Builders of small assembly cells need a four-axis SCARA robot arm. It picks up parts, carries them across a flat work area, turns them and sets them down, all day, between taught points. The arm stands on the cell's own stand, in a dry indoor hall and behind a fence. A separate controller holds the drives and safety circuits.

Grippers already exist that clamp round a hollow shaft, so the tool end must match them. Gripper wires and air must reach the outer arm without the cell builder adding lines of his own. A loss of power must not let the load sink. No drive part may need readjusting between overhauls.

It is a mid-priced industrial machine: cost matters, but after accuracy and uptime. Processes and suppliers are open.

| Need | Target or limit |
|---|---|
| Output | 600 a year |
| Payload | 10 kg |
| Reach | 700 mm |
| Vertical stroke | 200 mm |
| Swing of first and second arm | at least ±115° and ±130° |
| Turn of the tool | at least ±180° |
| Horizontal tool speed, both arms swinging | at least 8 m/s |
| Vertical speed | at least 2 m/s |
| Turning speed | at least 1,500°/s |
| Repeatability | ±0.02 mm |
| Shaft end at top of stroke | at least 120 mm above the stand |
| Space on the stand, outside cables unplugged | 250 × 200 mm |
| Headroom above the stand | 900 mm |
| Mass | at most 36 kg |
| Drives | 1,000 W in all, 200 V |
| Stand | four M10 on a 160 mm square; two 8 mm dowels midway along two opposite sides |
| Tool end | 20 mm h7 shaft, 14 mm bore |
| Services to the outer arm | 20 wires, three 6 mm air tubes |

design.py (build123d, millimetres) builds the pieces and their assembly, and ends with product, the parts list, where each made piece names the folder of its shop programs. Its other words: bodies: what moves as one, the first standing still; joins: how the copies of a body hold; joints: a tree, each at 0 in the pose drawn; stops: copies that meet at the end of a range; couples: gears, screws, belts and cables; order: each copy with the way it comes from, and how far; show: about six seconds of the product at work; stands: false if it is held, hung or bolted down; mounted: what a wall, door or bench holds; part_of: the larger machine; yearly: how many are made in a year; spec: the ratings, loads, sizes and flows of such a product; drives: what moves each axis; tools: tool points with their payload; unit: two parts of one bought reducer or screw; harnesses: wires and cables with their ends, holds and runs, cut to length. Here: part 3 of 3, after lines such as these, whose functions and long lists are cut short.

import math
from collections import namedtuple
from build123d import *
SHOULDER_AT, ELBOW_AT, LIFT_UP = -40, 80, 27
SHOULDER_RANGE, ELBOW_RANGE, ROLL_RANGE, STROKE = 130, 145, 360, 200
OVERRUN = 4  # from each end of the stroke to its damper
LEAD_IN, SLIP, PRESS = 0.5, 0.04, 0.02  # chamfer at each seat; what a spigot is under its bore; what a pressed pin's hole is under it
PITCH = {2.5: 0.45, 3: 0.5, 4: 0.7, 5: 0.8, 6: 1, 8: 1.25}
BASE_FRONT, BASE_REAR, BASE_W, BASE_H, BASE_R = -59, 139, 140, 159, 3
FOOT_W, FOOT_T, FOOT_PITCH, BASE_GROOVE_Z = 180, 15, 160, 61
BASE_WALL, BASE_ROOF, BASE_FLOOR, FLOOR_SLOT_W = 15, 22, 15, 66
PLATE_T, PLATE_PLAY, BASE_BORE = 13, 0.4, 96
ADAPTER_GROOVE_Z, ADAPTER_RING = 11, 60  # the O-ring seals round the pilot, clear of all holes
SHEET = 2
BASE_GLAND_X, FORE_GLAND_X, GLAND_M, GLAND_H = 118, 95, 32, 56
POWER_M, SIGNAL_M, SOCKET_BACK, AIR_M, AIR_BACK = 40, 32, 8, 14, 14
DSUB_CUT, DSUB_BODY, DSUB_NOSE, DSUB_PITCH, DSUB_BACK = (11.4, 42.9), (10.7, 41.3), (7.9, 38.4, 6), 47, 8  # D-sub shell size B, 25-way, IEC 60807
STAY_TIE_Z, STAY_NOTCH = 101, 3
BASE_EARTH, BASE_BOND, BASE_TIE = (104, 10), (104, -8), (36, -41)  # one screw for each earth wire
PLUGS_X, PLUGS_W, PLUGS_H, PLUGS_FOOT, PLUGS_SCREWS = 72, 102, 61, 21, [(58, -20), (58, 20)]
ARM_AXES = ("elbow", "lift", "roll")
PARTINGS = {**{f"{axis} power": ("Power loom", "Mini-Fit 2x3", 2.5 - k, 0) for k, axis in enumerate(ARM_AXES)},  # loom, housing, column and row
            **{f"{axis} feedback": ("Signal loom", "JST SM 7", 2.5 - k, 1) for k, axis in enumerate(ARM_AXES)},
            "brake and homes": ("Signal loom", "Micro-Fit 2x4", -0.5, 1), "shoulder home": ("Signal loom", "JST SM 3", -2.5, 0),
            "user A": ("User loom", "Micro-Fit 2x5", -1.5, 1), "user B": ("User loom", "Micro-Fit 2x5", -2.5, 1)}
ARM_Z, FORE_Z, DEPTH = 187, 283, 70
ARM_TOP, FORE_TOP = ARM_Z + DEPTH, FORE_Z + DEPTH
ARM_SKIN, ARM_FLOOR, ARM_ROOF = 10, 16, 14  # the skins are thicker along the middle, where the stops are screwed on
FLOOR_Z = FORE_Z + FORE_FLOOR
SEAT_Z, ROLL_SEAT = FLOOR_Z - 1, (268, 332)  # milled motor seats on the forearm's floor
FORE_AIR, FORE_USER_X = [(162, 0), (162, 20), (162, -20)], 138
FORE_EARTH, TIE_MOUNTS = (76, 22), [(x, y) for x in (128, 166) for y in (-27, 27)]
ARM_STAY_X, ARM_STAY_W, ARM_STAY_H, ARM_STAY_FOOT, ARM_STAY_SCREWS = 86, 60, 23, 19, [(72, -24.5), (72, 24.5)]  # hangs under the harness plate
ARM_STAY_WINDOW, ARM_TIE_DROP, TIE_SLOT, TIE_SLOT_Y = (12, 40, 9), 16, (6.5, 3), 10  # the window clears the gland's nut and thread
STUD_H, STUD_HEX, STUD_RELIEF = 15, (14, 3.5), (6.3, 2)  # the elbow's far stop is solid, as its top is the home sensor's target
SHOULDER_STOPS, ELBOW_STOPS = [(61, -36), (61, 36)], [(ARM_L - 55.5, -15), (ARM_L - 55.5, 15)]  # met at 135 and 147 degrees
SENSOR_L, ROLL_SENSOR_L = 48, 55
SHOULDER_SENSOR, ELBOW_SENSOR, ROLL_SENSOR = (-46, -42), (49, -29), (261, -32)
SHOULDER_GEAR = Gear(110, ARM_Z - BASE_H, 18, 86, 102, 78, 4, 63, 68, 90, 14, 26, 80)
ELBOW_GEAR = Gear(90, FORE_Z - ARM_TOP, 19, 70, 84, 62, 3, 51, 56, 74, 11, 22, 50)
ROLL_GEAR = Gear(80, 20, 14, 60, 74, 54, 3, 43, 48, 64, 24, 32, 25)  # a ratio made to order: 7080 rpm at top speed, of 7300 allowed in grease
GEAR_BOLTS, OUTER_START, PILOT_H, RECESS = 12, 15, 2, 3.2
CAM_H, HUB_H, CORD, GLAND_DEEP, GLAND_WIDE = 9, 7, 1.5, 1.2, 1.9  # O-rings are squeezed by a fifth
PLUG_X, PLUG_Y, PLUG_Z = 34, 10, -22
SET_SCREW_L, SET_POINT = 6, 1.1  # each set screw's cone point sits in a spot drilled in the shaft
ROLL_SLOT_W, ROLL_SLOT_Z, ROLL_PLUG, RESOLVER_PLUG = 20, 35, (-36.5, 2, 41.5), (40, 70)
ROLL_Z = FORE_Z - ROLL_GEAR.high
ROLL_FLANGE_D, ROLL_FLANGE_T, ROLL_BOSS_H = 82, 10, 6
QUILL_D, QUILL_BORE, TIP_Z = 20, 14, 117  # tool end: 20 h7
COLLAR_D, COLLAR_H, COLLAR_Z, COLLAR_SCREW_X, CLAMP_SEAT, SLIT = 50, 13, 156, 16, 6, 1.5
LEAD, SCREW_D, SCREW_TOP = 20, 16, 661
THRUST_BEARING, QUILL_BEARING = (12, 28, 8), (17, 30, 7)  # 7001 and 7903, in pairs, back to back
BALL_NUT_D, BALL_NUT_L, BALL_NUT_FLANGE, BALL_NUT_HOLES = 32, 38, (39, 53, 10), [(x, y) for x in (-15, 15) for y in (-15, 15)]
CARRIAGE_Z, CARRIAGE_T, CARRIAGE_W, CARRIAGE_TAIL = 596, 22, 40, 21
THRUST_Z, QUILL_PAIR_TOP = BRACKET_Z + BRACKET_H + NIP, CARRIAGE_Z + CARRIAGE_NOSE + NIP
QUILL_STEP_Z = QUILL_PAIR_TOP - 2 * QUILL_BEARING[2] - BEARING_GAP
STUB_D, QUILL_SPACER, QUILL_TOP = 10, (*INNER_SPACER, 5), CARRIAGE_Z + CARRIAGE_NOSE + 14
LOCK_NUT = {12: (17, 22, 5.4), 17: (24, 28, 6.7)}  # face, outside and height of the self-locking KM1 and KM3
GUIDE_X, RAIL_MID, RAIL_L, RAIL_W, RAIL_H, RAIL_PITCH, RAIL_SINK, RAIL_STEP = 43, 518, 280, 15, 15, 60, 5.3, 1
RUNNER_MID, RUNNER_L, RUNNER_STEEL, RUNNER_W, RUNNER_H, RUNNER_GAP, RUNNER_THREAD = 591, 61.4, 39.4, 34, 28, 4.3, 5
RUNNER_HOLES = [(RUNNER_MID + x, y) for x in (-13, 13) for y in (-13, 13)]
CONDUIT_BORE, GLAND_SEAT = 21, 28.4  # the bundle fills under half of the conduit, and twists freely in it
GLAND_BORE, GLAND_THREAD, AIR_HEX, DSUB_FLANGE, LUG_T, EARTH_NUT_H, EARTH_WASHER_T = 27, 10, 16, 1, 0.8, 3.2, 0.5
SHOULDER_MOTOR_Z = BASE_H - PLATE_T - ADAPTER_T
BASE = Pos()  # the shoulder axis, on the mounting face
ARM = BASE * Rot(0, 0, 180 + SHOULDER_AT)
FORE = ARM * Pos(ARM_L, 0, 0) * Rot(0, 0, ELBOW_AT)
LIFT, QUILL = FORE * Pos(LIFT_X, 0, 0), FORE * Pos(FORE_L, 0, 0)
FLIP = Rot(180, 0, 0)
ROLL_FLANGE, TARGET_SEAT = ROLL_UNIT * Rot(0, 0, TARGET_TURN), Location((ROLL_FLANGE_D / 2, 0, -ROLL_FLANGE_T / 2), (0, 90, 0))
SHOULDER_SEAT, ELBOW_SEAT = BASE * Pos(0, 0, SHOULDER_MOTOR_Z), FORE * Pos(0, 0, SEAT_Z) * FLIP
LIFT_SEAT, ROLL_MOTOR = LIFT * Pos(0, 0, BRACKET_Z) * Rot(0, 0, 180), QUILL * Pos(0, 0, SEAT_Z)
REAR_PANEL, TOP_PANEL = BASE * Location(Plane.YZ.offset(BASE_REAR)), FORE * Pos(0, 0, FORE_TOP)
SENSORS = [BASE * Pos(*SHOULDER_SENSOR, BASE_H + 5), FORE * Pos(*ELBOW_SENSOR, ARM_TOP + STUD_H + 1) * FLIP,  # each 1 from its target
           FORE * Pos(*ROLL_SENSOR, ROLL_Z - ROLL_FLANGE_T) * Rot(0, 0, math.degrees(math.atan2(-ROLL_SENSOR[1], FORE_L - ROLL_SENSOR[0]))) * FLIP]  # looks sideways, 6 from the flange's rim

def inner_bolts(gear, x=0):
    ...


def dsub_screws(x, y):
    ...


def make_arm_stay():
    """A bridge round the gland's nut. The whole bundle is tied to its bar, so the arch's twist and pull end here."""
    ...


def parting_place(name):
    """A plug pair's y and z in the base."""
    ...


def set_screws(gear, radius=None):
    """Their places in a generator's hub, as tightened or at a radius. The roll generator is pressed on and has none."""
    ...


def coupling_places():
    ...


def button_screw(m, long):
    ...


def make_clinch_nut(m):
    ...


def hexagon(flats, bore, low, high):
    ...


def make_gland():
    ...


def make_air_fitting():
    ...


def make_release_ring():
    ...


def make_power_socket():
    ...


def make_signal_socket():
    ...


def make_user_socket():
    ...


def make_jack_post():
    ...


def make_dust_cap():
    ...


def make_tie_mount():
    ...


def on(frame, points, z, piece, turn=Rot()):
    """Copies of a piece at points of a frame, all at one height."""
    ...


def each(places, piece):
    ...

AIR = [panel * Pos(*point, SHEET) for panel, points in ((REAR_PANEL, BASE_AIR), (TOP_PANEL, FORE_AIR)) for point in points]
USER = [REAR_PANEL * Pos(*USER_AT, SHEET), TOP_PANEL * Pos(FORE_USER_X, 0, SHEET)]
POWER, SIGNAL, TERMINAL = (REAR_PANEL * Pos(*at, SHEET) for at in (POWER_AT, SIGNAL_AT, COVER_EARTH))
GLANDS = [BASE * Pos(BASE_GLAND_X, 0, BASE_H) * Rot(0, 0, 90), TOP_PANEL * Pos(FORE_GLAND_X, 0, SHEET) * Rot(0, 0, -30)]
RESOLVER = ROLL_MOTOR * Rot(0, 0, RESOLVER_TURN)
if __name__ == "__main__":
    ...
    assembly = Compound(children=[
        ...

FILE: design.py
        TOP_PANEL * Pos(ARM_STAY_X, 0, 0) * FLIP * make_arm_stay(),  # Arm stay-1
        *on(TOP_PANEL, ARM_STAY_SCREWS, -SHEET, make_clinch_nut(3), FLIP),  # Arm stay nut
        *on(TOP_PANEL, ARM_STAY_SCREWS, SHEET, button_screw(3, 6)),  # Arm stay screw
        *each(GLANDS, make_gland()),  # Conduit gland
        POWER * make_power_socket(),  # Power socket-1
        SIGNAL * make_signal_socket(),  # Signal socket-1
        POWER * hexagon(46, POWER_M, -SHEET - 5, -SHEET),  # Socket nut-1
        SIGNAL * hexagon(36, SIGNAL_M, -SHEET - 4, -SHEET),  # Signal socket nut-1
        GLANDS[1] * hexagon(36, GLAND_M, -SHEET - 4, -SHEET),  # Gland nut-1
        *each(USER, make_user_socket()),  # User socket
        USER[1] * Pos(0, 0, DSUB_FLANGE + LEAD_IN) * make_dust_cap(),  # Dust cap-1
        *each([socket * Pos(*p, DSUB_FLANGE) * Rot(0, 0, 30) for socket in USER for p in dsub_screws(0, 0)], make_jack_post()),  # Jack post
        *each([socket * Pos(*p, -SHEET) * Rot(180, 0, 30) for socket in USER for p in dsub_screws(0, 0)], hexagon(5.5, 3, 0, 2.4)),  # User socket nut
        *each(AIR, make_air_fitting()),  # Air fitting
        *each(AIR, hexagon(AIR_HEX, AIR_M, -SHEET - 3, -SHEET)),  # Fitting nut
        *each(AIR[0::3], make_release_ring()),  # Red release ring
        *each(AIR[1::3], make_release_ring()),  # Blue release ring
        *each(AIR[2::3], make_release_ring()),  # Black release ring
        *on(FORE, TIE_MOUNTS, FLOOR_Z, make_tie_mount()),  # Tie mount
        *on(FORE, TIE_MOUNTS, FLOOR_Z + SHEET, button_screw(4, 10)),  # Panel screw
        BASE * Pos(*BASE_TIE, BASE_FLOOR) * make_tie_mount(),  # Tie mount
        BASE * Pos(*BASE_TIE, BASE_FLOOR + SHEET) * button_screw(4, 10),  # Panel screw
    ])


def one(*names):
    return [f"{name}-1" for name in names]


def run(name, last, first=1):
    return [f"{name}-{k}" for k in range(first, last + 1)]


def spot(frame, x=0, y=0, z=0):
    return [round(v, 3) for v in (frame * Pos(x, y, z)).position]


def way(frame, x=0, y=0, z=0):
    return [round(v, 5) for v in (frame * Pos(x, y, z)).position - frame.position]


def thread(d, pitch, low, high, male=False, at=(0, 0)):
    return {"male": male, "d": d, "pitch": pitch, "from": [*at, high], "to": [*at, low]}


def made(name, material, finish, **more):
    return {name: {"folder": name.lower().replace(" ", "_"), "material": material, "finish": finish, **more}}


def bought(what, material, finish, grams, *threads):
    return {"bought": what, "material": material, "finish": finish, "grams": grams, **({"threads": list(threads)} if threads else {})}

def gear_pieces(axis, gear, size, rating, grams):
    what = f"strain wave reducer, hat unit {size} with crossed roller bearing, {gear.ratio} to 1, {rating}"
    sets = [{"male": False, "d": 3, "pitch": PITCH[3], "from": spot(p), "to": spot(p, z=(gear.bore - gear.hub) / 2)} for p in set_screws(gear, gear.hub / 2)]
    return {f"{axis} circular spline": bought(what, "alloy steel", "blackened steel", grams[0], *[thread(gear.screw, PITCH[gear.screw], gear.high - 7, gear.high, at=p) for p in inner_bolts(gear)]),
            f"{axis} bearing ring": bought(what, "bearing steel", "blackened steel", grams[1]),
            f"{axis} flexspline": bought(what, "alloy steel", "blackened steel", grams[2]),
            f"{axis} wave generator": bought(what, "bearing steel", "bright steel", grams[3], *sets),
            f"{axis} spline O-ring": {"bought": f"ORING {gear.spline_pilot - 2 * CORD:g}x{CORD}", "material": "rubber NBR"},
            f"{axis} hat O-ring": {"bought": f"ORING {gear.hat_pilot - 2 * CORD:g}x{CORD}", "material": "rubber NBR"}}


def motor_pieces(axis, what, grams):
    kinds = [("case", "aluminium", "black paint"), ("stator", "laminated silicon steel, copper", "copper"), ("resolver", "laminated silicon steel, copper", "copper"),
             ("rotor", "steel with neodymium magnets", "bright steel"), ("brake", "mild steel S235", "zinc steel")]
    return {f"{axis} motor {part}": bought(what, material, finish, mass) for (part, material, finish), mass in zip(kinds, grams)}


def motor_frame(axis):
    return one(f"{axis} motor case", f"{axis} motor stator", f"{axis} motor resolver") + one("Lift motor brake") * (axis == "Lift")


def motor(axis):
    return motor_frame(axis) + one(f"{axis} motor rotor")


def gear_unit(axis):
    return one(f"{axis} circular spline", f"{axis} bearing ring", f"{axis} flexspline")


def spline_side(axis):
    return one(f"{axis} circular spline", f"{axis} spline O-ring") + run(f"{axis} spline screw", GEAR_BOLTS)


def hat_side(axis):
    return one(f"{axis} flexspline", f"{axis} bearing ring", f"{axis} hat O-ring") + run(f"{axis} ring screw", GEAR_BOLTS)


def bearing(name, k):
    return [f"{name} bearing outer ring-{k}", f"{name} bearing inner ring-{k}"]


def air_set(k):
    """The three fittings of the base (1) or the forearm (2)."""
    return run("Air fitting", 3 * k, 3 * k - 2) + [f"{colour} release ring-{k}" for colour in AIR_COLOURS]


def put(copies, source=None, travel=40):
    return {"put": copies if isinstance(copies, list) else [copies], **({"from": source, "travel": travel} if source else {})}


def panel_steps(k, out):
    return [put(air_set(k), out), put(run("Fitting nut", 3 * k, 3 * k - 2), [-v for v in out], 20), put(f"User socket-{k}", out), put(run("Jack post", 2 * k, 2 * k - 1), out),
            put(run("User socket nut", 2 * k, 2 * k - 1), [-v for v in out], 20)]


def hinge(name, parent, child, frame, z, limits=None):
    return {"name": name, "type": "hinge", "on": parent, "moves": child, "at": spot(frame, z=z), "axis": ABOVE, **({"range": limits} if limits else {})}


ABOVE, BELOW, BEHIND, AHEAD = [0, 0, 1], [0, 0, -1], [1, 0, 0], [-1, 0, 0]
LEFT, RIGHT = way(FORE, y=1), way(FORE, y=-1)  # of the forearm
AIR_COLOURS = ("Red", "Blue", "Black")
EXTRUDED, BILLET, SILVER = "aluminium 6063-T6", "aluminium 6061-T6", "#c4c7c4 paint"
FITTING = "push-in bulkhead union M14x1, 6 mm tube, 10 bar"
SPLINE, BALL_SCREW = "ball spline 20, hollow, 500 long, with flanged nut", "ball screw and nut 16 x 20, ground, thread 265 long, 7 kN"
FRAMELESS, RING_RESOLVER = "frameless servo motor 50 x 24, bore 27 with flat, 200 V 200 W, 0.64 N m, wound for 7300 rpm", "frameless resolver 46 x 14, bore 24 with flat, 7 V"
ANGULAR, THIN_ANGULAR = "angular contact ball bearing 7001, 12 x 28 x 8, matched", "angular contact ball bearing 7903, 17 x 30 x 7, matched"
PROFILE_RAIL = f"profile rail and carriage 15, standard, {RAIL_L} long, 11.4 kN"

PIECES = {
    **made("Base body", EXTRUDED, "silver anodised aluminium", threads=[thread(GLAND_M, 1.5, BASE_H - BASE_ROOF, BASE_H, at=(BASE_GLAND_X, 0))]),
    **made("Base top plate", "steel C45", "nickel", threads=[thread(8, 1, -PLATE_T, 0, at=SHOULDER_SENSOR)]),
    **made("Base front cover", "steel DC01", SILVER),
    **made("Base rear cover", "steel DC01", SILVER),
    **made("Harness stay", "steel DC01", "zinc steel"),
    **made("Arm stay", "steel DC01", "zinc steel"),
    **made("Plug bracket", "steel DC01", "zinc steel"),
    **made("Harness plate", "steel DC01", "zinc steel"),
    **made("Shoulder spacer", "free-cutting steel 11SMnPb30", "blackened steel"),
    **made("Quill spacer", "free-cutting steel 11SMnPb30", "blackened steel"),
    **made("Inner bearing spacer", "free-cutting steel 11SMnPb30", "blackened steel"),
    **made("Outer bearing spacer", "free-cutting steel 11SMnPb30", "blackened steel"),
    **made("Home target", "free-cutting steel 11SMnPb30", "blackened steel"),
    **made("Guide column", "mild steel S235", "blackened steel"),
    **made("Motor adapter", "steel C45", "blackened steel"),
    **made("Inner arm", EXTRUDED, "silver anodised aluminium", threads=[thread(8, PITCH[8], ARM_TOP - ARM_ROOF, ARM_TOP, at=ELBOW_STOPS[0])]),
    **made("Forearm", EXTRUDED, "silver anodised aluminium", threads=[thread(8, 1, FORE_Z, FLOOR_Z, at=p) for p in (ELBOW_SENSOR, ROLL_SENSOR)]),
    **made("Inner arm cap", "ABS", SILVER),
    **made("Forearm cap", "ABS", SILVER),
    **made("Elbow cap", "ABS V0", "#33353d plastic"),
    **made("Quill cover", "ABS V0", SILVER),
    **made("Lift motor cover", "ABS V0", SILVER),
    **made("Stop block", "steel C45", "zinc steel"),
    **made("Stop pad", "rubber NBR", "black rubber"),
    **made("Lift damper", "rubber NBR", "black rubber"),
    **made("Lower lift damper", "rubber NBR", "black rubber"),
    **made("Stop sleeve", "free-cutting steel 11SMnPb30", "blackened steel"),
    **made("Stop stud", "alloy steel 42CrMo4", "zinc steel", threads=[thread(8, PITCH[8], -ARM_ROOF, -STUD_RELIEF[1], True)]),
    **made("Roll flange", "steel C45", "blackened steel"),
    **made("Roll housing", BILLET, "black anodised aluminium"),
    **made("Roll end shield", BILLET, "black anodised aluminium"),
    **made("Roll shaft", "alloy steel 42CrMo4", "bright steel"),
    **made("Quill collar", "steel C45", "nickel"),
    **made("Lift bracket", BILLET, "aluminium"),
    **made("Carriage", BILLET, "aluminium"),
    **made("Thrust retainer", "structural steel S355", "zinc steel"),
    **made("Quill retainer", "structural steel S355", "zinc steel"),
    # Gears, motor shafts, spline and screw are made to the robot maker's order, on catalogue sizes; their teeth, balls and rollers are not drawn
    **gear_pieces("Shoulder", SHOULDER_GEAR, 25, "82 N m, Oldham input, greased, to 5600 rpm", (480, 410, 150, 240)),
    **gear_pieces("Elbow", ELBOW_GEAR, 20, "33 N m, Oldham input, greased, to 6500 rpm", (300, 300, 100, 140)),
    **gear_pieces("Roll", ROLL_GEAR, 17, "8.8 N m, made to order, generator bored 24, greased, to 7300 rpm", (175, 180, 80, 75)),
    **motor_pieces("Shoulder", "AC servo motor 200 V 400 W, 1.27 N m, to 6000 rpm, flange 60, with resolver and oil seal", (480, 540, 110, 420)),
    **motor_pieces("Elbow", "AC servo motor 200 V 200 W, 0.64 N m, to 7000 rpm, flange 60, with resolver and oil seal", (380, 290, 110, 290)),
    **motor_pieces("Lift", "AC servo motor 200 V 200 W, 0.64 N m, to 7000 rpm, flange 60, with resolver and 24 V spring-applied brake 1.27 N m", (430, 290, 110, 350, 370)),
    "Roll stator": bought(FRAMELESS, "laminated silicon steel, copper", "copper", 240),
    "Roll rotor": bought(FRAMELESS, "steel ring with neodymium magnets", "nickel", 60),
    "Roll resolver stator": bought(RING_RESOLVER, "laminated silicon steel, copper", "copper", 80),
    "Roll resolver rotor": bought(RING_RESOLVER, "laminated silicon steel", "steel", 27),
    "Quill": bought(SPLINE, "bearing steel", "bright steel", 590, thread(QUILL_BEARING[0], 1, QUILL_TOP - 11, QUILL_TOP, True)),
    "Spline nut": bought(SPLINE, "bearing steel", "blackened steel", 240),
    "Ball screw": bought(BALL_SCREW, "bearing steel", "bright steel", 428, thread(SCREW_D, LEAD, THRUST_Z, SCREW_TOP, True), thread(THRUST_BEARING[0], 1, THRUST_Z - 25, THRUST_Z - 14, True)),
    "Ball nut": bought(BALL_SCREW, "bearing steel", "grey steel", 230, thread(SCREW_D, LEAD, -BALL_NUT_FLANGE[2], BALL_NUT_L - BALL_NUT_FLANGE[2]),
                       *[thread(4, PITCH[4], -BALL_NUT_FLANGE[2], 0, at=p) for p in BALL_NUT_HOLES]),
    "Guide rail": bought(PROFILE_RAIL, "bearing steel", "ground steel", 406),
    "Guide runner": bought(PROFILE_RAIL, "bearing steel", "ground steel", 180, *[thread(4, PITCH[4], RUNNER_H - RUNNER_THREAD, RUNNER_H, at=p) for p in RUNNER_HOLES]),
    "Coupling": bought("double-disc clamp coupling 29 x 33, bores 10 and 11, 4 N m, takes 0.15 of offset", "aluminium", "aluminium", 42,
                       *[{"male": False, "d": 3, "pitch": PITCH[3], "from": spot(p, z=-CLAMP_SEAT - SLIT / 2), "to": spot(p, z=-15)} for p in coupling_places()]),
    "Thrust bearing inner ring": bought(ANGULAR, "bearing steel", "bright steel", 7),
    "Thrust bearing outer ring": bought(ANGULAR, "bearing steel", "bright steel", 16),
    "Quill bearing inner ring": bought(THIN_ANGULAR, "bearing steel", "bright steel", 6),
    "Quill bearing outer ring": bought(THIN_ANGULAR, "bearing steel", "bright steel", 11),
    **{f"Rotor bearing {side} ring": {"bought": "BEARING 6805"} for side in ("inner", "outer")},  # sealed on both sides
    **{f"{name} lock nut": bought(f"slotted bearing lock nut M{m}x1, self-locking", "steel", "blackened steel", grams, thread(m, 1, 0, LOCK_NUT[m][2]))
       for name, m, grams in (("Thrust", THRUST_BEARING[0], 9), ("Quill", QUILL_BEARING[0], 17))},
    "Wave spring washer": {**bought("wave spring washer for bearing 6805, 36.6 x 30 x 0.4, 63 N", "spring steel", "bright steel", 1.1), "flexible": True},
    "Lip seal": bought("rotary shaft seal 24 x 34 x 4, springless, for grease, fkm", "rubber FKM", "black rubber", 3),
    "Motor lip seal": bought("rotary shaft seal 25 x 35 x 4, springless, for grease, fkm", "rubber FKM", "black rubber", 3),
    "Shoulder key": bought("servo shaft key 5 x 5 x 16, round ends", "steel C45", "bright steel", 3),
    "Home sensor": bought("inductive proximity sensor M8x1, 24 V, 2 mm range, with lead", "brass", "nickel", 18, thread(8, 1, -SENSOR_L, -0.5, True)),
    "Roll home sensor": bought("inductive proximity sensor M8x1, side-sensing, 24 V, 1.5 mm range, with lead", "brass", "nickel", 20, thread(8, 1, -ROLL_SENSOR_L, -ROLL_FLANGE_T, True)),
    "Sensor nut": bought("hex lock nut M8x1, 11 across flats, 3 high", "brass", "nickel", 1.5, thread(8, 1, 0, 3)),
    "Conduit gland": bought(f"swivel conduit gland M32 x 1.5 for conduit of {CONDUIT_BORE} bore, nylon", "PA6", "black plastic", 45, thread(GLAND_M, 1.5, -GLAND_THREAD, 0, True)),
    "Power socket": bought("circular panel connector M40, 21 pins, keyed, metal shell, 600 V 13 A", "aluminium, PA6", "black anodised aluminium", 70, thread(POWER_M, 1.5, -SOCKET_BACK, 0, True)),
    "Signal socket": bought("circular panel connector M32, 41 pins, keyed, metal shell, 60 V 3 A", "aluminium, PA6", "black anodised aluminium", 45, thread(SIGNAL_M, 1.5, -SOCKET_BACK, 0, True)),
    "Signal socket nut": bought("brass back nut M32x1.5", "brass", "nickel", 11, thread(SIGNAL_M, 1.5, -SHEET - 4, -SHEET)),
    "Socket nut": bought("brass back nut M40x1.5", "brass", "nickel", 24, thread(POWER_M, 1.5, -SHEET - 5, -SHEET)),
    "Gland nut": bought("brass back nut M32x1.5", "brass", "nickel", 11, thread(GLAND_M, 1.5, -SHEET - 4, -SHEET)),
    "User socket": bought("D-sub panel socket, 25-way, crimp contacts, 3 A", "steel, PBT", "nickel", 12),
    "Jack post": bought("female screw lock for D-sub, 4-40 UNC inside, M3 x 7 stud", "brass", "nickel", 1, thread(3, PITCH[3], -7, 0, True)),
    "Dust cap": bought("push-on dust cap for shell size B", "LDPE", "red plastic", 0.7),
    "Set screw": bought("cone point set screw, ISO 4027, M3 x 6", "steel", "blackened steel", 0.25, thread(3, PITCH[3], SET_POINT - SET_SCREW_L, 0, True)),
    "Earth washer": bought("serrated lock washer, DIN 6798 A, 4.3 x 8", "spring steel", "zinc steel", 0.1),
    "Resolver washer": bought("large or penny washer ISO7093 M3, 9 x 0.8, zinc steel", "steel", "zinc steel", 0.35),
    "Air fitting": bought(FITTING, "brass, PBT", "black plastic", 16, thread(AIR_M, 1, -AIR_BACK, 0, True)),
    **{f"{colour} release ring": bought(FITTING, "acetal (POM)", f"{colour.lower()} plastic", 1) for colour in AIR_COLOURS},
    "Fitting nut": bought("hex lock nut M14x1, 16 across flats, 3 high", "brass", "nickel", 2, thread(AIR_M, 1, -SHEET - 3, -SHEET)),
    "Tie mount": bought("cable tie saddle mount, M4, nylon", "PA6", "black plastic", 1),
    "Mounting bolt": {**bought("anchor bolt for the stand, socket head, M10, 30 long", "steel", "zinc steel", 30, thread(10, 1.5, -FOOT_T, 0, True)), "hosted": True},  # the 15 that lie in the stand are left undrawn
    "Motor O-ring": {"bought": "ORING 50x1.5", "material": "rubber NBR"},
    "Adapter O-ring": {"bought": f"ORING {ADAPTER_RING}x{CORD}", "material": "rubber NBR"},
    "Roll motor O-ring": {"bought": "ORING 42x1.5", "material": "rubber NBR"},
    "Elbow cap screw": {"bought": "ISO10642 M4x10", "finish": "blackened steel"},
    **{name: {"bought": size, "finish": "zinc steel"} for size, names in {
        "ISO4762 M2.5x25": ["Shield screw"], "ISO4762 M3x10": ["Cap screw", "Plinth screw"], "ISO4762 M3x16": ["Elbow spline screw", "Roll spline screw"], "ISO4762 M3x20": ["Roll ring screw"],
        "ISO4762 M3x25": ["Elbow ring screw"], "ISO4762 M3x12": ["Coupling screw"], "ISO4762 M4x12": ["Spline nut screw", "Stay screw"], "ISO4762 M4x16": ["Bracket screw", "Rail screw", "Plug bracket screw"],
        "ISO4762 M4x14": ["Shoulder spline screw"], "ISO4762 M4x18": ["Runner screw"], "ISO4762 M4x25": ["Shoulder ring screw"], "ISO4762 M4x30": ["Carriage screw"],
        "ISO4762 M5x12": ["Shoulder motor screw", "Block screw", "Column screw"], "ISO4762 M5x14": ["Motor screw", "Adapter screw"],
        "ISO4762 M5x16": ["Collar screw"], "ISO4762 M6x20": ["Plate screw"], "ISO4762 M8x20": ["Stop bolt"],
        "ISO7380 M3x8": ["Resolver screw"], "ISO7380 M3x10": ["Retainer screw"], "ISO7380 M3x20": ["Tray screw"], "ISO7380 M4x10": ["Panel screw"], "ISO7380 M4x12": ["Earth screw"],
        "ISO4032 M3": ["User socket nut"], "ISO4032 M4": ["Earth nut"], "CLINCH M3": ["Arm stay nut"], "CLINCH M4": ["Plug bracket nut"], "ISO7089 M4": ["Bracket washer"],
        "ISO7380 M3x6": ["Arm stay screw"], "ISO7380 M4x8": ["Foot terminal screw"], "ISO2338 6x20": ["Plate dowel"], "ISO2338 4x16": ["Lift dowel"]}.items() for name in names},
}

BODIES = {
    "base": one("Base body"),
    "shoulder rotor": one("Shoulder motor rotor", "Shoulder key", "Shoulder spacer", "Shoulder wave generator", "Set screw"),
    "inner arm": one("Inner arm", "Stop block") + run("Block screw", 2) + hat_side("Shoulder") + hat_side("Elbow") + run("Inner arm cap", 2) + run("Cap screw", 8) + run("Stop pad", 2)
    + ["Stop sleeve-3", "Stop bolt-3", "Stop stud-1"],
    "forearm": one("Forearm", "Elbow cap", "Roll housing", "Roll end shield", "Roll stator", "Roll resolver stator", "Roll motor O-ring", "Lift bracket", "Thrust retainer",
                   "Quill cover", "Lift motor cover", "Harness plate", "Dust cap", "Lower lift damper", "Guide column", "Guide rail", "Roll home sensor", "Motor lip seal", "Arm stay")
    + run("Tie mount", 4) + run("Arm stay nut", 2) + run("Arm stay screw", 2) + run("Bracket washer", 4)
    + run("Block screw", 4, 3) + run("Lift dowel", 2) + run("Column screw", 4) + run("Rail screw", 5) + run("Resolver washer", 2) + run("Resolver screw", 2)
    + [f"{name}-2" for name in ("Stop block", "Home sensor", "Earth washer", "Earth screw", "Motor O-ring", "Conduit gland", "User socket")] + one("Gland nut", "Wave spring washer")
    + spline_side("Elbow") + spline_side("Roll") + motor_frame("Elbow") + motor_frame("Lift") + run("Motor screw", 12) + run("Forearm cap", 2) + run("Cap screw", 16, 9)
    + run("Stop pad", 4, 3) + run("Sensor nut", 3, 2) + run("Elbow cap screw", 4) + run("Shield screw", 3) + run("Rotor bearing outer ring", 2)
    + run("Bracket screw", 4) + run("Thrust bearing outer ring", 2) + run("Retainer screw", 4) + run("Panel screw", 18, 9) + run("Plinth screw", 2) + run("Tray screw", 4)
    + run("Jack post", 4, 3) + run("User socket nut", 4, 3) + air_set(2) + run("Fitting nut", 6, 4),
    "elbow rotor": one("Elbow motor rotor", "Elbow wave generator") + run("Set screw", 3, 2),
    "lift rotor": one("Lift motor rotor", "Coupling", "Ball screw", "Thrust lock nut") + run("Coupling screw", 2) + run("Thrust bearing inner ring", 2),
    "carriage": one("Carriage", "Ball nut", "Quill retainer", "Guide runner", "Outer bearing spacer") + run("Runner screw", 4) + run("Carriage screw", 4) + run("Quill bearing outer ring", 2) + run("Retainer screw", 8, 5),
    "quill": one("Quill", "Quill collar", "Collar screw", "Lift damper", "Inner bearing spacer", "Quill spacer", "Quill lock nut") + run("Quill bearing inner ring", 2),
    "roll output": one("Roll flange", "Spline nut", "Home target", "Lip seal") + hat_side("Roll") + run("Spline nut screw", 4),
    "roll rotor": one("Roll shaft", "Roll rotor", "Roll resolver rotor", "Roll wave generator") + run("Rotor bearing inner ring", 2),
}

# Every screw in a gear, on a shaft or in the head goes in with medium thread lock. Before their generators go in, the gears take strain wave grease:
# 25 g at the shoulder, 12 g at the elbow and 10 g at the roll axis, packed into the teeth, the generator's bearing and the flexspline's wall.
# Of the roll gear's, 2 g lie on top of the generator, where the motor's pilot and seal keep them at the balls.
# The bearing retainers' screws are drawn up crosswise to 0.6 N m; each retainer then lies on its outer ring alone.
ORDER = [
    put("Base body-1"), put("Tie mount-5", BEHIND, 120), put("Panel screw-19", ABOVE, 20),
    {"group": "plug bracket", "steps": [put("Plug bracket-1"), put(run("Plug bracket nut", 2), ABOVE, 10)]},
    put("@plug bracket", BEHIND, 100), put(run("Plug bracket screw", 2), BELOW, 25), put("Harness stay-1", BEHIND), put(run("Stay screw", 2), ABOVE, 20),
    put(run("Plate dowel", 2), ABOVE), put("Base top plate-1", ABOVE), put(run("Plate screw", 4), ABOVE), put("Home sensor-1", ABOVE, 50), put("Sensor nut-1", ABOVE),
    put(run("Stop sleeve", 2), ABOVE), put(run("Stop bolt", 2), ABOVE), put("Shoulder spline O-ring-1", ABOVE),
    {"group": "inner arm", "steps": [
        put("Inner arm-1"), put("Shoulder hat O-ring-1", BELOW), put(gear_unit("Shoulder"), BELOW), put(run("Shoulder ring screw", GEAR_BOLTS), BELOW),
        put("Stop block-1", BELOW), put(run("Block screw", 2), BELOW), put("Stop pad-1", way(ARM, y=1), 10), put("Stop pad-2", way(ARM, y=-1), 10),
        put("Elbow hat O-ring-1", ABOVE), put(gear_unit("Elbow"), ABOVE), put(run("Elbow ring screw", GEAR_BOLTS), ABOVE), put("Stop sleeve-3", ABOVE), put(["Stop bolt-3", "Stop stud-1"], ABOVE)]},
    put("@inner arm", ABOVE), put(run("Shoulder spline screw", GEAR_BOLTS), BELOW, 170),
    {"group": "shoulder drive", "steps": [
        put("Motor adapter-1"), put("Motor O-ring-1", BELOW), put(motor("Shoulder"), BELOW, 60), put(run("Shoulder motor screw", 4), BELOW, 110), put("Shoulder spacer-1", ABOVE),
        put("Shoulder key-1", BEHIND, 10), put("Shoulder wave generator-1", ABOVE), put("Set screw-1", way(BASE, y=-1), 10), put("Adapter O-ring-1", ABOVE)]},
    {"put": ["@shoulder drive"], "path": [[0, 0, -42], [-130, 0, 0]]}, put(run("Adapter screw", 4), BELOW, 20),  # in through the front, as it is also changed
    {"group": "forearm", "steps": [
        put("Forearm-1"), put("Stop block-2", BELOW), put(run("Block screw", 4, 3), BELOW), put("Stop pad-3", way(FORE, y=1), 10), put("Stop pad-4", way(FORE, y=-1), 10),
        put(run("Tie mount", 4), way(FORE, x=1), 240), put(run("Panel screw", 18, 15), ABOVE, 70),
        put(["Home sensor-2", "Roll home sensor-1"], BELOW), put("Sensor nut-2", BELOW), {"put": ["Sensor nut-3"], "path": [[0, 0, 15], way(FORE, y=20), [0, 0, 50]]},
        put("Elbow spline O-ring-1", BELOW)]},
    put("@forearm", ABOVE), put(run("Elbow spline screw", GEAR_BOLTS), ABOVE, 25), put("Motor O-ring-2", ABOVE, 60),
    {"group": "elbow drive", "steps": [put(motor("Elbow")), put("Elbow wave generator-1", BELOW), put("Set screw-2", way(FORE, x=1), 10), put("Set screw-3", way(FORE, y=1), 10)]},
    put("@elbow drive", ABOVE, 100), put(run("Motor screw", 4), ABOVE, 90),
    {"group": "roll gear", "steps": [
        put("Roll flange-1"), put("Home target-1", way(ROLL_FLANGE, x=1), 15), put("Lip seal-1", ABOVE), put("Roll hat O-ring-1", ABOVE), put(gear_unit("Roll"), ABOVE),
        put(run("Roll ring screw", GEAR_BOLTS), ABOVE)]},
    put("Roll spline O-ring-1", BELOW), put("@roll gear", BELOW), put(run("Roll spline screw", GEAR_BOLTS), ABOVE, 80), put("Roll motor O-ring-1", ABOVE, 60),
    # Before it gets a bearing, the roll shaft is balanced in two planes to ISO 21940 G2.5, with its magnets glued on and the resolver's rotor slipped on dry.
    {"group": "roll rotor", "steps": [put("Roll shaft-1"), put("Roll rotor-1", ABOVE, 70), put(bearing("Rotor", 2), ABOVE)]},
    {"group": "roll motor", "steps": [
        put("Roll housing-1"), put(bearing("Rotor", 1), ABOVE, 60), put("Roll stator-1", ABOVE, 50),
        put("@roll rotor", ABOVE, 100),  # pressed in while a tube anvil, 28 across and bored 25.5, backs the lower inner ring through the empty seal seat
        put("Wave spring washer-1", ABOVE), put("Roll end shield-1", ABOVE), put(run("Shield screw", 3), ABOVE),
        put("Motor lip seal-1", BELOW),  # greased, over a fitting sleeve that covers the generator's step
        put("Roll wave generator-1", BELOW),  # pressed on against the shaft's upper end
        put("Roll resolver rotor-1", ABOVE),
        # With direct current in two phases holding the rotor, the resolver's stator is turned to zero and clamped.
        put("Roll resolver stator-1", ABOVE), put(run("Resolver washer", 2), ABOVE), put(run("Resolver screw", 2), ABOVE)]},
    # The motor's pilot centres the shaft before its cone meets the lower seal, whose lip a fitting sleeve holds open from below.
    put("@roll motor", ABOVE, 110), put(run("Motor screw", 12, 9), ABOVE, 90),
    put(one("Spline nut", "Quill"), BELOW, 380), put(run("Spline nut screw", 4), BELOW, 60),
    put("Lift damper-1", BELOW, 70), put("Quill collar-1", BELOW, 60), put("Collar screw-1", way(FORE, y=-1)),
    {"group": "lift motor", "steps": [put(motor("Lift")), put("Coupling-1", ABOVE), put(run("Coupling screw", 2), way(FORE, x=1))]},  # the upper one is tightened later, through the bracket
    {"group": "lift drive", "steps": [
        put("Lift bracket-1"), put(bearing("Thrust", 1), ABOVE), put(bearing("Thrust", 2), ABOVE), put("Thrust retainer-1", ABOVE), put(run("Retainer screw", 4), ABOVE),
        put("Lower lift damper-1", ABOVE), put(one("Ball screw", "Ball nut"), ABOVE, 60), put("Thrust lock nut-1", BELOW, 60), put("@lift motor", BELOW, 50), put(run("Motor screw", 8, 5), BELOW, 120),
        put(run("Lift dowel", 2), LEFT), put("Guide column-1", LEFT), put(run("Column screw", 4), LEFT)]},
    put("@lift drive", ABOVE, 140), put(run("Bracket washer", 4), ABOVE), put(run("Bracket screw", 4), ABOVE),  # left loose until the carriage is on
    # The machine harness is made and tested on the bench, with its plate, stay and both glands on it. Its plugs pass the base's M32 hole one after another.
    {"group": "arm stay", "steps": [put("Arm stay-1"), put(run("Arm stay nut", 2), BELOW, 10)]},
    {"group": "harness plate", "steps": [put("Harness plate-1"), put("Conduit gland-2", ABOVE), put("Gland nut-1", BELOW), put("@arm stay", BELOW), put(run("Arm stay screw", 2), ABOVE),
                                         *panel_steps(2, ABOVE), put("Dust cap-1", ABOVE)]},
    put("Conduit gland-1", ABOVE),
    *[{"put": [f"{name}-{k}"], "path": [[0, 0, 20], [0, side, 0], [60, 0, 0]]} for k, side in ((1, 15), (4, -15)) for name in ("Earth washer", "Earth screw")],  # in past the stay
    put("Earth washer-2", ABOVE, 70), put("Earth screw-2", ABOVE, 70),
    # The earth goes on first, with the plate beside the arm; plugs and ties follow with the plate held up on its service loops.
    put("@harness plate", ABOVE, 70), put(run("Panel screw", 14, 11), ABOVE),
    put(one("Guide rail", "Guide runner"), RIGHT), put(run("Rail screw", 3) + ["Rail screw-5"], RIGHT), {**put("Rail screw-4", RIGHT), "aside": {"Guide runner-1": [0, 0, -RAIL_PITCH]}},
    {"group": "carriage", "steps": [
        put("Carriage-1"), put(bearing("Quill", 1), ABOVE, 50), put(one("Inner bearing spacer", "Outer bearing spacer"), ABOVE, 50), put(bearing("Quill", 2), ABOVE),
        put("Quill retainer-1", ABOVE), put(run("Retainer screw", 8, 5), ABOVE)]},
    put("@carriage", ABOVE, 100), put("Quill spacer-1", ABOVE), put("Quill lock nut-1", ABOVE),
    # The runner is tightened first. The carriage is then run down the stroke, so that the quill draws rail and loose bracket into line, along
    # and across the arm. The bracket's screws are tightened there, from above and beside the carriage, and the ball nut's last.
    put(run("Runner screw", 4), RIGHT), put(run("Carriage screw", 4), ABOVE, 50),
    {"group": "rear cover", "steps": [
        put("Base rear cover-1"), put(one("Power socket", "Signal socket"), BEHIND), put(one("Socket nut", "Signal socket nut"), AHEAD),
        put("Earth washer-3", BEHIND), put("Earth screw-3", BEHIND), put("Earth nut-1", AHEAD), put("Earth nut-2", AHEAD), *panel_steps(1, BEHIND)]},
    # The looms and hoses are plugged in with the cover held 100 behind the base, the shoulder motor's leads first.
    put("@rear cover", BEHIND, 100), put(run("Panel screw", 8, 5), BEHIND), put("Base front cover-1", AHEAD), put(run("Panel screw", 4), AHEAD),
    put("Elbow cap-1", ABOVE), put(run("Elbow cap screw", 4), ABOVE), put("Lift motor cover-1", BELOW, 70), put(run("Tray screw", 4), BELOW),
    put("Quill cover-1", ABOVE, 320), put(run("Panel screw", 10, 9), ABOVE), put(run("Plinth screw", 2), ABOVE),
    *[step for k, (cap, out) in enumerate([("Inner arm cap-1", way(ARM, x=-1)), ("Inner arm cap-2", way(ARM, x=1)), ("Forearm cap-1", way(FORE, x=-1)), ("Forearm cap-2", way(FORE, x=1))])
      for step in (put(cap, out, 10), put(run("Cap screw", 4 * k + 4, 4 * k + 1), out, 25))],
    put("Earth washer-5", BEHIND), put("Foot terminal screw-1", BEHIND), put(run("Mounting bolt", 4), ABOVE),
]


# The drives, resolver converters, batteries and stop circuit stand in the controller's cabinet; the arm holds no board.
# Power socket: four three-phase outputs of the 200 V drives (shoulder 2.8 A, 8.4 peak; the others 1.6 A, 4.8 peak), an earth pin for each
#   motor, for each motor cable's screen, for the base and for its cover. Each drive trips on overcurrent and on its motor's thermal overload.
# Signal socket: four resolvers (7 V, 50 mA, three pairs and a screen each, earthed at the controller), the three home sensors on a 24 V 30 mA rail,
#   and the 24 V 0.3 A brake output. The cabinet's two-channel stop cuts the drives and the brake output, so the brake's springs close it.
# User sockets and fittings: twenty wires (30 V, 1.5 A) and three 6 mm air tubes, from the base straight through to the forearm.
def plug(copy, kind, frame, at, out, row=None, **more):
    return {"on": copy, "by": kind, "at": spot(frame, *at), "out": way(frame, *out), **({"row": way(frame, *row)} if row else {}), **more}


def motor_plugs(axis, frame):
    case = f"{axis.title()} motor case-1"
    return {f"{axis} motor": plug(case, "JST VH 5", frame, (PLUG_X, PLUG_Y, PLUG_Z), BEHIND, ABOVE, keyed="label and length"),
            f"{axis} resolver": plug(case, "JST XA 7", frame, (PLUG_X, -PLUG_Y, PLUG_Z), BEHIND, ABOVE, keyed="label and length")}


def fore(x, y, z):
    return spot(FORE, x, y, z)


def base(x, y, z):
    return spot(BASE, x, y, z)


def parting(name, loom=False):
    """One half of a plug pair in the base: the one that sits in the bracket, or that of a loom on the rear cover."""
    mate, kind = PARTINGS[name][:2]
    fixed = "Shoulder sensor lead" if name == "shoulder home" else "Machine harness"
    return {name: plug("Plug bracket-1", kind, BASE, (PLUGS_X, *parting_place(name)), BEHIND if loom else AHEAD, ABOVE, mates=f"{fixed if loom else mate}.{name}", keyed="label and length")}


def loom_plugs(loom):
    return {name: parting(name, loom=True)[name] for name in PARTINGS if PARTINGS[name][0] == loom}


def sensor_end(copy, place, long):
    return {"sensor": plug(copy, "lead", place, (0, 0, -long), BELOW)}


def home_plug(axis):
    link, frame, at, out, *_ = SENSOR_PLUGS[axis]
    return {f"{axis} home": plug(link, "JST SM 3", frame, at, out, ABOVE, mates=f"{axis.title()} sensor lead.plug", keyed="label and length")}


def motor_cores(axis):
    return [(f"{axis} {phase}", colour, 2.8 if axis == "shoulder" else 1.6) for phase, colour in zip("UVW", ("red", "white", "black"))] + [("PE", "green-yellow", 0), (f"{axis} motor screen", "grey", 0)]


def resolver_cores(axis):
    return [(f"{axis} {core}", colour, 0.05) for core, colour in RESOLVER_CORES] + [(f"{axis} resolver screen", "black", 0)]


def sensor_cores(axis):
    return [("sensor +24V", "brown", 0.01), ("sensor 0V", "blue", 0.01), (f"{axis} home", "black", 0.01)]


def singles(size, cores, a, b, a_pin=1, b_pin=1):
    """Wires between two ends, on pins that count up from these."""
    return [[net, f"{a}.{a_pin + n}", f"{b}.{b_pin + n}", f"{size} {colour}", amps] for n, (net, colour, amps) in enumerate(cores)]


def cable(kind, cores, a, b, a_pin=1, b_pin=1):
    """The same in one jacket; the last core is the screen's drain wire."""
    return {**kind, "from": a, "to": b, "cores": [[net, str(a_pin + n), str(b_pin + n), colour, amps] for n, (net, colour, amps) in enumerate(cores)]}


MOTOR_CABLE, RESOLVER_CABLE = {"kind": "4x0.34 screened PTFE 600 V robot cable", "d": 3.9}, {"kind": "6x0.08 screened twisted-pair robot cable", "d": 3.2}
POWER_WIRE, EARTH_WIRE, SIGNAL_WIRE, SENSOR_WIRE = "0.5 mm2 PTFE 600 V", "0.75 mm2 PTFE green-yellow", "0.2 mm2 PTFE", "AWG26 flex"
RESOLVER_CORES = [("R1", "white"), ("R2", "brown"), ("S1", "green"), ("S3", "yellow"), ("S2", "grey"), ("S4", "pink")]
BRAKE_CORES = [("brake +24V", "yellow", 0.3), ("brake 0V", "blue", 0.3)]
USER_CORES = [(f"user {n + 1}", colour, 1.5) for n, colour in enumerate(2 * ("brown", "red", "orange", "yellow", "green", "blue", "violet", "grey", "white", "black"))]
USER_HALVES = {"user A": (USER_CORES[:10], 1), "user B": (USER_CORES[10:], 11)}  # cores, and their first pin in the D-sub
SENSOR_PLUGS = {"elbow": ("Forearm-1", FORE, (100, -36, 336), BEHIND, 65, "Home sensor-2", SENSOR_L),  # link, frame, place, way out, lead, sensor and its length
                "roll": ("Forearm-1", FORE, (208, -35.5, 322), AHEAD, 62, "Roll home sensor-1", ROLL_SENSOR_L)}
SADDLES = ("right loop", "left loop", "right saddle", "left saddle")
CONDUIT_L, CONDUIT_ARCH = 1030, [(0, 303), (0.025, 406), (0.1, 512), (0.21, 588), (0.35, 642), (0.51, 660), (0.67, 648), (0.81, 606), (0.92, 535), (0.985, 455)]  # share of the span, height
ARCH = [spot(BASE, round(BASE_GLAND_X + share * (GLANDS[1].position.X - BASE_GLAND_X)), round(share * GLANDS[1].position.Y), z) for share, z in CONDUIT_ARCH]

HARNESSES = [{
    "name": "Machine harness", "after": "Conduit gland-1",
    "ends": {
        **{name: parting(name)[name] for name in PARTINGS if name != "shoulder home"},
        "arm user": plug("Harness plate-1", "D-sub 25", USER[1], (0, 0, -DSUB_BACK), BELOW, (0, 1, 0), drawn="User socket-2"),
        **{f"air {k + 1}": plug(f"Air fitting-{k + 1}", "fitting", place, (0, 0, -AIR_BACK), BELOW) for k, place in enumerate(AIR)},
        **motor_plugs("elbow", ELBOW_SEAT), **motor_plugs("lift", LIFT_SEAT), **home_plug("elbow"), **home_plug("roll"),
        "brake": plug("Lift motor case-1", "JST XA 2", LIFT_SEAT, (PLUG_X, 0, PLUG_Z), BEHIND, ABOVE),
        "roll motor": plug("Roll stator-1", "JST VH 5", ROLL_MOTOR, ROLL_PLUG, (0, 1, 0), ABOVE, keyed="label and length"),
        "roll resolver": plug("Roll resolver stator-1", "JST PH 7", RESOLVER, (RESOLVER_PLUG[0], 0, RESOLVER_PLUG[1]), BELOW, (0, 1, 0)),
        "base bond": plug("Earth screw-4", "ring M4", BASE, (*BASE_BOND, BASE_FLOOR), AHEAD, ABOVE),
        "arm earth": plug("Earth screw-2", "ring M4", FORE, (*FORE_EARTH, FLOOR_Z), BEHIND, ABOVE),
    },
    "holds": {
        "stay": {"tie": "Harness stay-1", "at": base(BASE_GLAND_X + 1, 0, BASE_FLOOR + STAY_TIE_Z), "along": ABOVE},
        "base gland": {"by": "Conduit gland-1", "at": spot(GLANDS[0], z=GLAND_H / 2), "along": ABOVE},
        "arm gland": {"by": "Conduit gland-2", "at": spot(GLANDS[1], z=GLAND_H / 2), "along": BELOW},
        "arm stay": {"tie": "Arm stay-1", "at": fore(FORE_GLAND_X, 0, FORE_TOP - ARM_TIE_DROP), "along": BELOW},
        **{name: {"tie": f"Tie mount-{k + 1}", "at": fore(*TIE_MOUNTS[k], FLOOR_Z + 9.5), "along": way(FORE, x=1)} for k, name in enumerate(SADDLES)},
    },
    "runs": [
        *[[f"{axis} power", 165, base(38, y, 58), base(70, y - 4, 86), "stay"] for axis in ARM_AXES for y, _ in [parting_place(f"{axis} power")]],
        *[[f"{axis} feedback", 150, base(36, y + 4, 76), base(62, y, 98), base(98, y / 2, 90), "stay"] for axis in ARM_AXES for y, _ in [parting_place(f"{axis} feedback")]],
        *[[name, 120, base(50, y, 74), base(72, y + 4, 88), "stay"] for name in ("brake and homes", *USER_HALVES) for y, _ in [parting_place(name)]],
        ["base bond", 120, base(90, -8, 30), base(110, -4, 65), "stay"],
        ["air 1", 155, base(92, -44, 58), base(92, -18, 82), "stay"],
        ["air 2", 165, base(90, -40, 38), base(90, -15, 62), "stay"],
        ["air 3", 150, base(90, -28, 52), base(90, -8, 80), "stay"],
        ["stay", 72, "base gland"],
        {"via": ["base gland", CONDUIT_L, *ARCH, "arm gland"], "cover": f"conduit {CONDUIT_BORE}"},
        ["arm gland", 46.5, "arm stay"],
        *[["arm stay", 110 + abs(y) / 5, fore(108, y / 5, 312), fore(148, 0.8 * y, 312), f"air {k + 4}"] for k, (_, y) in enumerate(FORE_AIR)],
        ["arm stay", 70, fore(116, 0, 320), "arm user"],
        # Service loops: with everything connected and tied, the plate can be held 90 over its window
        ["arm stay", 150, fore(108, -8, 312), fore(124, -24, 316), fore(104, -37, 324), fore(70, -16, 322), "elbow motor"],
        ["arm stay", 150, fore(108, 8, 312), fore(124, 24, 316), fore(104, 37, 324), fore(70, 16, 322), "elbow resolver"],
        ["arm stay", 130, fore(120, -14, 322), fore(148, -30, 332), "elbow home"],
        ["arm stay", 150, fore(116, 20, 326), fore(140, 32, 322), fore(134, 12, 303), fore(110, 12, 303), "arm earth"],
        *[["arm stay", 145, fore(82, -8 * s, 314), fore(60, 6 * s, 307), fore(72, 33 * s, 306), name] for s, name in zip((-1, 1), SADDLES)],
        ["right loop", 56, "lift motor"],
        ["left loop", 62, "lift resolver"],
        ["left loop", 68, "brake"],
        ["left loop", 39, "left saddle", 125, fore(190, 35, 312), fore(238, 35, 320), "roll motor"],
        ["right loop", 39, "right saddle", 145, fore(190, -35, 310), fore(235, -35, 313), fore(260, -22, 340), "roll resolver"],
        ["right saddle", 38, "roll home"],
    ],
    "wires": [
        ["PE", "base bond.1", "arm earth.1", EARTH_WIRE],
        *singles(SIGNAL_WIRE, BRAKE_CORES, "brake and homes", "brake"),
        *singles(SENSOR_WIRE, sensor_cores("elbow"), "brake and homes", "elbow home", 3), *singles(SENSOR_WIRE, sensor_cores("roll"), "brake and homes", "roll home", 6),
        *[wire for name, (cores, pin) in USER_HALVES.items() for wire in singles(SIGNAL_WIRE, cores, name, "arm user", 1, pin)],
    ],

    "cables": [
        *[cable(MOTOR_CABLE, motor_cores(axis), f"{axis} power", f"{axis} motor") for axis in ARM_AXES],
        *[cable(RESOLVER_CABLE, resolver_cores(axis), f"{axis} feedback", f"{axis} resolver") for axis in ARM_AXES],
        *[{"kind": f"PU hose 6x4 {colour.lower()}", "d": 6, "from": f"air {k + 1}", "to": f"air {k + 4}"} for k, colour in enumerate(AIR_COLOURS)],
    ],
}, {
    "name": "Power loom", "after": "Conduit gland-1",
    "ends": {
        "controller": plug("Power socket-1", "M40 21", POWER, (0, 0, -SOCKET_BACK), BELOW, drawn="Power socket-1", amps=13),
        **loom_plugs("Power loom"),
        "shoulder motor": motor_plugs("shoulder", SHOULDER_SEAT)["shoulder motor"],
        "base earth": plug("Earth screw-1", "ring M4", BASE, (*BASE_EARTH, BASE_FLOOR), AHEAD, ABOVE),
        "cover earth": plug("Earth screw-3", "ring M4", TERMINAL, (0, 0, -SHEET - EARTH_NUT_H), (1, 0, 0), BELOW),
    },
    "runs": [
        *[{"via": ["controller", 160, base(98, y + 4, 58), base(108, y + 6, 78), base(122, y + 8, 58), base(108, y + 2, 33), f"{axis} power"], "cover": "twisted"}
          for axis in ARM_AXES for y, _ in [parting_place(f"{axis} power")]],
        {"via": ["controller", 230, base(96, 48, 76), base(46, 48, 92), base(50, 46, 124), base(84, 36, 126), base(76, 12, 117), "shoulder motor"], "cover": "twisted"},
        ["controller", 190, base(118, 48, 34), base(96, 48, 20), base(124, 32, 20), base(82, 28, 20), "base earth"],
        ["controller", 90, base(112, 0, 60), "cover earth"],
    ],
    "wires": [
        *singles(POWER_WIRE, motor_cores("shoulder")[:4], "controller", "shoulder motor"),
        *[wire for k, axis in enumerate(ARM_AXES) for wire in singles(POWER_WIRE, motor_cores(axis), "controller", f"{axis} power", 5 + 5 * k)],
        ["PE", "controller.20", "cover earth.1", EARTH_WIRE], ["PE", "controller.21", "base earth.1", EARTH_WIRE],
    ],
}, {
    "name": "Signal loom", "after": "Conduit gland-1",
    "ends": {
        "controller": plug("Signal socket-1", "M23 41", SIGNAL, (0, 0, -SOCKET_BACK), BELOW, drawn="Signal socket-1", amps=3),  # contacts as an M23's, in an M32 shell
        **loom_plugs("Signal loom"),
        "shoulder resolver": motor_plugs("shoulder", SHOULDER_SEAT)["shoulder resolver"],
    },
    "runs": [
        *[["controller", 170, base(80, 30, 104), base(70, y - 30, 90), base(114, y - 22, 70), f"{axis} feedback"] for axis in ARM_AXES for y, _ in [parting_place(f"{axis} feedback")]],
        ["controller", 175, base(84, 14, 112), base(66, 0, 104), base(104, -8, 80), "brake and homes"],
        ["controller", 190, base(100, 16, 80), base(120, -10, 36), base(116, -34, 22), "shoulder home"],
        ["controller", 220, base(60, 30, 106), base(56, 0, 102), base(92, -34, 106), base(76, -42, 126), "shoulder resolver"],
    ],
    "wires": [
        *singles(SIGNAL_WIRE, BRAKE_CORES, "controller", "brake and homes", 29),
        *singles(SENSOR_WIRE, sensor_cores("elbow") + sensor_cores("roll"), "controller", "brake and homes", 31, 3),
        *singles(SENSOR_WIRE, sensor_cores("shoulder"), "controller", "shoulder home", 37),
    ],
    "cables": [cable(RESOLVER_CABLE, resolver_cores("shoulder"), "controller", "shoulder resolver"),
               *[cable(RESOLVER_CABLE, resolver_cores(axis), "controller", f"{axis} feedback", 8 + 7 * k) for k, axis in enumerate(ARM_AXES)]],
}, {
    "name": "User loom", "after": "Conduit gland-1",
    "ends": {"base user": plug("Base rear cover-1", "D-sub 25", USER[0], (0, 0, -DSUB_BACK), BELOW, (0, 1, 0), drawn="User socket-1"), **loom_plugs("User loom")},
    "runs": [["base user", 170, base(92, y - 6, 120), base(72, y - 8, 102), base(112, y - 6, 78), name] for name in USER_HALVES for y, _ in [parting_place(name)]],
    "wires": [wire for name, (cores, pin) in USER_HALVES.items() for wire in singles(SIGNAL_WIRE, cores, "base user", name, pin)],
}, {
    "name": "Shoulder sensor lead", "after": "Conduit gland-1",
    "ends": {**sensor_end("Home sensor-1", SENSORS[0], SENSOR_L), "shoulder home": {**parting("shoulder home")["shoulder home"], "fitted_in_place": True}},
    "holds": {"base saddle": {"tie": "Tie mount-5", "at": base(*BASE_TIE, BASE_FLOOR + 8), "along": BEHIND}},
    "runs": [["sensor", 145, "base saddle", 29, "shoulder home"]],
    "wires": singles(SENSOR_WIRE, sensor_cores("shoulder"), "sensor", "shoulder home"),
}] + [{
    "name": f"{axis.title()} sensor lead", "after": "Conduit gland-1",
    "ends": {**sensor_end(sensor, place, body),
             "plug": plug(link, "JST SM 3", frame, at, [-v for v in out], ABOVE, mates=f"Machine harness.{axis} home", keyed="label and length", fitted_in_place=True)},
    "runs": [["sensor", long, "plug"]],
    "wires": singles(SENSOR_WIRE, sensor_cores(axis), "sensor", "plug"),
} for place, (axis, (link, frame, at, out, long, sensor, body)) in zip(SENSORS[1:], SENSOR_PLUGS.items())]

product = {
    "name": "Four-axis SCARA robot, 700 mm, 10 kg",
    "yearly": 600,
    "pieces": PIECES,
    "bodies": BODIES,
    "joins": [  # glue: contact adhesive under rubber, retaining compound in the motor
        *[[f"Stop pad-{k}", f"Stop block-{(k + 1) // 2}", "glue"] for k in range(1, 5)],
        ["Lift damper-1", "Quill collar-1", "glue"], ["Lower lift damper-1", "Thrust retainer-1", "glue"],
        ["Roll stator-1", "Roll housing-1", "glue"], ["Roll rotor-1", "Roll shaft-1", "glue"],
        ["Roll resolver rotor-1", "Roll shaft-1", "glue"], ["Roll wave generator-1", "Roll shaft-1", "press"],
        *[[inner, "Roll shaft-1", "press"] for inner in run("Rotor bearing inner ring", 2)],
        ["Lip seal-1", "Roll flange-1", "press"], ["Motor lip seal-1", "Roll housing-1", "press"], ["Home target-1", "Roll flange-1", "press"], ["Dust cap-1", "User socket-2", "press"],
        *[[pin, host, "press"] for host, pins in (("Base body-1", run("Plate dowel", 2)), ("Lift bracket-1", run("Lift dowel", 2)),
                                                  ("Arm stay-1", run("Arm stay nut", 2)), ("Plug bracket-1", run("Plug bracket nut", 2))) for pin in pins],
        ["Quill collar-1", "Quill-1", "clamp"], ["Coupling-1", "Lift motor rotor-1", "clamp"], ["Coupling-1", "Ball screw-1", "clamp"],
    ],
    "joints": [
        hinge("shoulder", "base", "inner arm", BASE, ARM_Z - 10, [-SHOULDER_RANGE - SHOULDER_AT, SHOULDER_RANGE - SHOULDER_AT]),
        hinge("elbow", "inner arm", "forearm", FORE, ARM_TOP + 10, [-ELBOW_RANGE - ELBOW_AT, ELBOW_RANGE - ELBOW_AT]),
        {"name": "lift", "type": "slide", "on": "forearm", "moves": "carriage", "at": spot(QUILL, z=CARRIAGE_Z), "axis": ABOVE, "range": [LIFT_UP - STROKE - OVERRUN, LIFT_UP + OVERRUN]},
        hinge("roll", "carriage", "quill", QUILL, QUILL_STEP_Z, [-ROLL_RANGE, ROLL_RANGE]),
        hinge("roll output", "forearm", "roll output", QUILL, ROLL_Z + 8),
        hinge("shoulder rotor", "base", "shoulder rotor", BASE, SHOULDER_MOTOR_Z),
        hinge("elbow rotor", "forearm", "elbow rotor", FORE, SEAT_Z),
        hinge("lift rotor", "forearm", "lift rotor", LIFT, THRUST_Z),
        hinge("roll rotor", "forearm", "roll rotor", QUILL, SEAT_Z),
    ],
    # The lift's range runs from damper to damper; the controller uses 200 of it. Shoulder and elbow meet their pads past their ranges.
    "stops": [{"joint": "lift", "at": LIFT_UP + OVERRUN, "between": ["Lift damper-1", "Spline nut-1"]},
              {"joint": "lift", "at": LIFT_UP - STROKE - OVERRUN, "between": ["Ball nut-1", "Lower lift damper-1"]}],
    "couples": [
        {"follows": "shoulder rotor", "drive": "shoulder", "ratio": -SHOULDER_GEAR.ratio, "between": one("Shoulder wave generator", "Shoulder flexspline"), "unit": True},
        {"follows": "elbow rotor", "drive": "elbow", "ratio": ELBOW_GEAR.ratio, "between": one("Elbow wave generator", "Elbow flexspline"), "unit": True},
        {"follows": "lift rotor", "drive": "lift", "ratio": -360 / LEAD, "between": one("Ball screw", "Ball nut"), "unit": True},
        {"follows": "roll output", "drive": "roll", "ratio": 1, "between": one("Spline nut", "Quill"), "unit": True},
        {"follows": "roll rotor", "drive": "roll output", "ratio": -ROLL_GEAR.ratio, "between": one("Roll wave generator", "Roll flexspline"), "unit": True},
    ],
    # Motor torque x ratio, less a quarter in a gear and a tenth in the screw, and no more than the gear bears.
    # Shoulder and elbow at their gears' top speeds give 9.2 m/s at the quill.
    "drives": [
        {"joint": "shoulder", "by": one("Shoulder motor stator", "Shoulder motor rotor"), "rated": 76, "peak": 178, "speed": 420, "brake": False},
        {"joint": "elbow", "by": one("Elbow motor stator", "Elbow motor rotor"), "rated": 24, "peak": 72, "speed": 780, "brake": False},
        {"joint": "lift", "by": one("Lift motor stator", "Lift motor rotor"), "rated": 180, "peak": 540, "speed": 2300, "brake": True},
        {"joint": "roll", "by": one("Roll stator", "Roll rotor"), "rated": 8.8, "peak": 16, "speed": 1700, "brake": False},
    ],
    "tools": [{"on": "Quill-1", "at": spot(QUILL, z=TIP_Z), "payload_kg": 10}],
    "harnesses": HARNESSES,
    "order": ORDER,
    "show": [
        {"move": {"lift": -105}, "seconds": 0.7}, {"move": {"lift": 20}, "seconds": 0.6},
        {"move": {"shoulder": 100, "elbow": -150, "roll": 180}, "seconds": 1.7},
        {"move": {"lift": -105}, "seconds": 0.7}, {"move": {"lift": 0}, "seconds": 0.6},
        {"move": {"shoulder": 0, "elbow": 0, "roll": 0}, "seconds": 1.7},
    ],
    "stands": False,
    "mounted": one("Base body"),
    "part_of": "robot cell with its stand and controller",
    "spec": {"grams": 32000, "volts": 200, "watts": 1000, "loads": [{"on": "Quill-1", "newtons": 100, "way": BELOW, "at": spot(QUILL, z=TIP_Z)}]},
}
